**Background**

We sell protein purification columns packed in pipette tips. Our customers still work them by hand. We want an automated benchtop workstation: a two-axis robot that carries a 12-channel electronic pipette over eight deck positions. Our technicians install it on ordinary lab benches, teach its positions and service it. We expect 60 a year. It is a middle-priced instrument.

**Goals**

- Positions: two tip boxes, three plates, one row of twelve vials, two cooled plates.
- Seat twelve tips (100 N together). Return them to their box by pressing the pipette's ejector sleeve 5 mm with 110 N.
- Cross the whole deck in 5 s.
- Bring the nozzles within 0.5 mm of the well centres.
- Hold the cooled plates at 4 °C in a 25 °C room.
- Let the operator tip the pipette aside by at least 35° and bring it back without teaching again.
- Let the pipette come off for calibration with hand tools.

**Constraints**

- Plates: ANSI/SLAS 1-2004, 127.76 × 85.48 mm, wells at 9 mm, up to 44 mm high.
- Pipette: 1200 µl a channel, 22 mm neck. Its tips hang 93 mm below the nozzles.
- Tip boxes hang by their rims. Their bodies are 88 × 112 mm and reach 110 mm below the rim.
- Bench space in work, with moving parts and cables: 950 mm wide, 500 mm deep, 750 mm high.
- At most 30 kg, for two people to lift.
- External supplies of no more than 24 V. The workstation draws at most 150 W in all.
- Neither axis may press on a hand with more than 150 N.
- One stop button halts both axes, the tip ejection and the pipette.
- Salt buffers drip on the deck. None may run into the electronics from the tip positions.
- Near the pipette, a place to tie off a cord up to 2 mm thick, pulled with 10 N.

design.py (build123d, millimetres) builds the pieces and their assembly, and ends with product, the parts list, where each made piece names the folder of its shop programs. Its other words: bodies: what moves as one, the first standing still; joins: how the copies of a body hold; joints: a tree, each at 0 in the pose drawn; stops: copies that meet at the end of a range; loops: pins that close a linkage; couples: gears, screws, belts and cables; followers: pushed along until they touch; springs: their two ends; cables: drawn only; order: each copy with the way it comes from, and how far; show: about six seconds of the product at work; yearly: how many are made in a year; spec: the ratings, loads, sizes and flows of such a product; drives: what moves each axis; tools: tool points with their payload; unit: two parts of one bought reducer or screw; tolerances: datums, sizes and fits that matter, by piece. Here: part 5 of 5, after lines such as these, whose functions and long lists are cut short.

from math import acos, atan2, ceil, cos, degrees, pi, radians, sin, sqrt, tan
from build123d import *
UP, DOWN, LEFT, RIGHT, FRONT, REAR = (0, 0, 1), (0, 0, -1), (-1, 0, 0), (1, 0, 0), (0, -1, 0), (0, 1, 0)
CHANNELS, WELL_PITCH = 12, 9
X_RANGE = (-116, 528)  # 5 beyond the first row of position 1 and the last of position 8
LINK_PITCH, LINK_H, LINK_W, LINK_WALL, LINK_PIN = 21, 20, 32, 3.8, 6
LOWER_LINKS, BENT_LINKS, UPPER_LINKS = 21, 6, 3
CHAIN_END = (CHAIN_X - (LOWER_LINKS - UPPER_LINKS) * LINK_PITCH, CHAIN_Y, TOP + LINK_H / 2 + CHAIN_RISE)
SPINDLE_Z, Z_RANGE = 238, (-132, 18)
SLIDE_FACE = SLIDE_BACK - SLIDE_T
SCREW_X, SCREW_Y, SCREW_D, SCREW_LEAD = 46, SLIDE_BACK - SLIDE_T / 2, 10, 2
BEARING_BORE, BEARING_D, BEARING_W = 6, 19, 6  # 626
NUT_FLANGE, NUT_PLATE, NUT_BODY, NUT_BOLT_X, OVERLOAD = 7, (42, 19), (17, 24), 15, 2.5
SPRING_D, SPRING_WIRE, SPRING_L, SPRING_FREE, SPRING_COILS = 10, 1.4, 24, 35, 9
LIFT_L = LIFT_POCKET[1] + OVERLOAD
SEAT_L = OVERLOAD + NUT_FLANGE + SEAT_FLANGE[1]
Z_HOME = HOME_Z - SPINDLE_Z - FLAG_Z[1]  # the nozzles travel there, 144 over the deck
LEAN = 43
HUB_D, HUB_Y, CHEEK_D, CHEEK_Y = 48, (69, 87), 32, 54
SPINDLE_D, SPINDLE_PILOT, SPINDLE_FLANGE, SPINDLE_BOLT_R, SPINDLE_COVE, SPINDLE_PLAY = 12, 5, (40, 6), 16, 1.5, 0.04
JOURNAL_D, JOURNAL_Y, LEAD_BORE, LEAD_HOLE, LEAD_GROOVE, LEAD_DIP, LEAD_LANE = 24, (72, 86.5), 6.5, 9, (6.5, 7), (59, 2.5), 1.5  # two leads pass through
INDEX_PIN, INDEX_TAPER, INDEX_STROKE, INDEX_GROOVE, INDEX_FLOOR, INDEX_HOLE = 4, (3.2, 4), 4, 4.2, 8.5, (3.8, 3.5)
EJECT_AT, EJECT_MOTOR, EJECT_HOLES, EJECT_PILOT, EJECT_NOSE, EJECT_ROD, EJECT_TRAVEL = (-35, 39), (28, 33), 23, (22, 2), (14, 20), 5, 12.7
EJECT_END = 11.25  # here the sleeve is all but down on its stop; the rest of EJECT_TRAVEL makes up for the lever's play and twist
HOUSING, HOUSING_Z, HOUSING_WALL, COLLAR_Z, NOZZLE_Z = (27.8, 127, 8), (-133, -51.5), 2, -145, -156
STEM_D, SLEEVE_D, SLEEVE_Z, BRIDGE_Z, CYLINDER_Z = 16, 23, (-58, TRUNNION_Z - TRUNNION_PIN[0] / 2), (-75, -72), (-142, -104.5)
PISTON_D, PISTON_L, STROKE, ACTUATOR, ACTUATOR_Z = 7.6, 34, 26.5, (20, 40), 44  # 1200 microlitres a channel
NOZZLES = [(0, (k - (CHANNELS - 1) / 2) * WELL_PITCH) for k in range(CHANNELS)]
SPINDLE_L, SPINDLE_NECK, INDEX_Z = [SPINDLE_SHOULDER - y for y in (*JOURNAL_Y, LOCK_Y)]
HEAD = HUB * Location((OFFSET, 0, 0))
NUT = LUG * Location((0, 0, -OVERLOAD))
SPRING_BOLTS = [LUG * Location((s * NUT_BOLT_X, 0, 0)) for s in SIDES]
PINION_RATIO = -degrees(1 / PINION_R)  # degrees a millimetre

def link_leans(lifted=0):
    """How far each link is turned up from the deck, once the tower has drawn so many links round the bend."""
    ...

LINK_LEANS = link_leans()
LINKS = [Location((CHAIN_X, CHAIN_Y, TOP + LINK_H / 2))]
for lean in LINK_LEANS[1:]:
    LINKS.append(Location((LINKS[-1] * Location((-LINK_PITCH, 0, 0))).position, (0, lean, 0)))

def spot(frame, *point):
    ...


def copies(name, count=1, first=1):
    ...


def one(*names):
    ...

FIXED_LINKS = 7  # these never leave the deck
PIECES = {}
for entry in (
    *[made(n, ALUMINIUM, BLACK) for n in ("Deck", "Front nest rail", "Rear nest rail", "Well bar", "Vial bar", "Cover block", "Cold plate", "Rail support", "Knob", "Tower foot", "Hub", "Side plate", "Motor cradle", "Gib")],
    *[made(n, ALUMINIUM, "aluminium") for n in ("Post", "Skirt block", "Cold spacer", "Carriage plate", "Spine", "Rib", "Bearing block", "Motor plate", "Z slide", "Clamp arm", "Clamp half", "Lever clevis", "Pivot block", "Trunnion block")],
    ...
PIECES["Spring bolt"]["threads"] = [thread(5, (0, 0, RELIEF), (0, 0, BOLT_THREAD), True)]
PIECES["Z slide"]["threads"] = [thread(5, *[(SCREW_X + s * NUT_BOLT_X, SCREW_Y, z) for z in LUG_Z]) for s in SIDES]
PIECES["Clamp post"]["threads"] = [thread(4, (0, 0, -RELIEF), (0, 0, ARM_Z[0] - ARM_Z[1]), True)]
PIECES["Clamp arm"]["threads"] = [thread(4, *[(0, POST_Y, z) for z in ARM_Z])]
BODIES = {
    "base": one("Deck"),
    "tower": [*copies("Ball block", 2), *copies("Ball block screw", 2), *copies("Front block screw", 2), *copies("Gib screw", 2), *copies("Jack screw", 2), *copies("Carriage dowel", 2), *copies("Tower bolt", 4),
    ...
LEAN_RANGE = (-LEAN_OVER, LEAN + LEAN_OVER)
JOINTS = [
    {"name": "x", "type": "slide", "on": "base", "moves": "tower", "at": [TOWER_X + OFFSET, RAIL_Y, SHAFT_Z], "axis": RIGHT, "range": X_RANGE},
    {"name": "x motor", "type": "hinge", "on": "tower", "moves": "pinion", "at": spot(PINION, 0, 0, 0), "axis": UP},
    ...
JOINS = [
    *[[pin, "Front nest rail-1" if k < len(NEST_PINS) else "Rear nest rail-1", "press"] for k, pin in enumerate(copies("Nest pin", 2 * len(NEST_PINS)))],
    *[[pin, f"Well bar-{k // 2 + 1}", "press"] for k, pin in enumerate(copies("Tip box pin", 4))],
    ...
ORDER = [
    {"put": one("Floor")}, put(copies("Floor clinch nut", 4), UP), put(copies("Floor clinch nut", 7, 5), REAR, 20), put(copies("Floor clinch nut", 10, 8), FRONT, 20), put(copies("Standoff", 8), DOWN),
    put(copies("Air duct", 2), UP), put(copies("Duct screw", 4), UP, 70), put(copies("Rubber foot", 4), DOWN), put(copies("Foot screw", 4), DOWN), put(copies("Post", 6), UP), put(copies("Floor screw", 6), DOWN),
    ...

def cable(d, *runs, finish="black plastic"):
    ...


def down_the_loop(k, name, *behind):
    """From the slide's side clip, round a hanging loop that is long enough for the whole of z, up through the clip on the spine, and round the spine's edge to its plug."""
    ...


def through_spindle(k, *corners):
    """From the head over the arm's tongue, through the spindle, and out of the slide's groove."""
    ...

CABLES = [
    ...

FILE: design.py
    cable(2.8, through_spindle(1, (EJECT_AT[0] + EJECT_MOTOR[0] / 2, 36, 27), (-10, 36, 27)), down_the_loop(1, "eject motor", (None, 47, 0), (11, 47, -10))),
]


def travel(start, end, seconds):
    """The tower's run in steps of two chain pitches, in each of which the chain's bend rolls on by one link."""
    steps, onward = [], 1 if end > start else -1
    for lifted in range(start + onward, end + onward, onward):
        leans, bend = link_leans(lifted), LOWER_LINKS - max(lifted, lifted - onward)
        turns = {f"chain {k + 1}": leans[k] - leans[k - 1] - LINK_LEANS[k] + LINK_LEANS[k - 1] for k in range(FIXED_LINKS, len(LINKS)) if k - bend not in (2, 5)}
        steps.append({"move": {"x": 2 * LINK_PITCH * lifted, **turns}, "seconds": round(seconds / abs(end - start), 2), "steady": True})
    return steps


product = {
    "name": "Two-axis pipetting robot for protein purification",
    "yearly": 60,
    "pieces": PIECES,
    "bodies": BODIES,
    "joins": JOINS,
    "joints": JOINTS,
    "stops": [
        *[{"joint": "x", "at": end, "between": ["Striker-1", bumper]} for end, bumper in zip(X_RANGE, copies("Bumper", 2))],
        *[{"joint": "z", "at": end, "between": ["Z slide-1", buffer]} for end, buffer in zip(Z_RANGE, copies("Buffer", 2))],
        *[{"joint": "lean", "at": end, "between": one("Index pin", "Spindle")} for end in LEAN_RANGE],
        {"joint": "overload", "at": OVERLOAD, "between": one("Lead nut", "Z slide")},
        *[{"joint": f"spring bush {k}", "at": end, "between": [f"Spring bush-{k}", stop]} for k in (1, 2) for end, stop in ((0, "Z slide-1"), (-OVERLOAD, f"Spring bolt-{k}"))],
        {"joint": "eject lever", "at": 0, "between": one("Pivot block", "Lever clevis")},
    ],
    "loops": [{"between": [f"link {len(LINKS)}", "tower"], "at": CHAIN_END, "axis": REAR}],
    "couples": [
        {"follows": "x motor", "drive": "x", "ratio": PINION_RATIO, "between": one("Pinion", "Rack")},
        {"follows": "z motor", "drive": "z", "ratio": -360 / SCREW_LEAD, "between": one("Lead screw", "Lead nut"), "unit": True},  # it follows the nut, z plus overload
    ],
    "followers": [
        *[{"joint": f"spring bush {k}", "between": [f"Spring bush-{k}", "Lead nut-1"], "toward": 1} for k in (1, 2)],
        {"joint": "eject lever", "between": one("Trunnion block", "Eject rod"), "toward": -1},
        {"joint": "ejector", "between": one("Pipette sleeve", "Trunnion pin"), "toward": -1},
    ],
    "springs": [
        *[{"copy": f"Overload spring-{k}", "from": ["slide", spot(place, 0, 0, -SEAT_L - SPRING_L)], "to": [f"bush {k}", spot(place, 0, 0, -SEAT_L)]} for k, place in enumerate(SPRING_BOLTS, 1)],
        {"copy": "Lift spring-1", "from": ["nut", spot(NUT, 0, 0, 0)], "to": ["slide", spot(NUT, 0, 0, LIFT_L)]},
        {"copy": "Pipette ejector spring-1", "from": ["head", spot(HEAD, 0, 0, BRIDGE_Z[1])], "to": ["ejector", spot(HEAD, 0, 0, SLEEVE_Z[0])]},
    ],
    "drives": [
        {"joint": "x", "by": one("X motor", "X motor rotor"), "rated": 45, "peak": 60, "speed": 150},
        {"joint": "z", "by": one("Stepper motor", "Motor rotor"), "rated": 200, "peak": 350, "speed": 25},  # the screw locks itself; the overload switch stops it at 135 N down and 31 N up
        {"joint": "eject", "by": one("Eject motor", "Eject rod"), "rated": 100, "peak": 130, "speed": 10},  # 75 N here give the 110 N that strip the tips
        {"joint": "pistons", "by": one("Pipette motor", "Pipette pistons"), "rated": 30, "peak": 45, "speed": 10},
    ],
    "tools": [{"on": "Pipette cylinders-1", "at": spot(HEAD, *NOZZLES[CHANNELS // 2], NOZZLE_Z), "payload_kg": 0.1}],  # twelve full tips
    "cables": CABLES,
    "order": ORDER,
    "show": [
        {"move": {"index": INDEX_STROKE}, "seconds": 0.2}, {"move": {"lean": LEAN}, "seconds": 0.7}, {"move": {"index": 0}, "seconds": 0.2},
        {"move": {"z": -110}, "seconds": 0.7}, {"move": {"z": Z_HOME}, "seconds": 0.6},
        *travel(0, 10, 1.8),
        {"move": {"z": -20}, "seconds": 0.4}, {"move": {"pistons": STROKE}, "seconds": 0.4}, {"move": {"pistons": 0}, "seconds": 0.4}, {"move": {"z": Z_HOME}, "seconds": 0.4},
        *travel(10, 0, 1.8),
        {"move": {"z": -100}, "seconds": 0.6}, {"move": {"eject": EJECT_END}, "seconds": 0.3}, {"move": {"eject": 0}, "seconds": 0.3}, {"move": {"z": Z_HOME}, "seconds": 0.6},  # the tips go back into their rack
    ],
    "tolerances": {
        "Spindle": {"general": "ISO 2768-mK", "features": [{"at": [JOURNAL_D / 2, 0, SPINDLE_L - 2], "size": "h7", "ra": 0.8}, {"at": [SPINDLE_D / 2, 0, -2], "size": "h7", "ra": 1.6}]},
        "Z slide": {"general": "ISO 2768-mK", "features": [{"at": [0, SLIDE_FACE + 2, 0], "size": "H7", "position": 0.05}]},
        "Hub": {"general": "ISO 2768-mK", "features": [{"at": [0, HUB_Y[1] - 2, 0], "size": "H7", "ra": 1.6}]},
        "Bearing block": {"general": "ISO 2768-mK", "features": [{"at": [0, 0, BEARING_W], "size": "H7", "position": 0.05, "ra": 0.8}]},
    },
    "spec": {"grams": 25000, "volts": 24, "watts": 150},
}
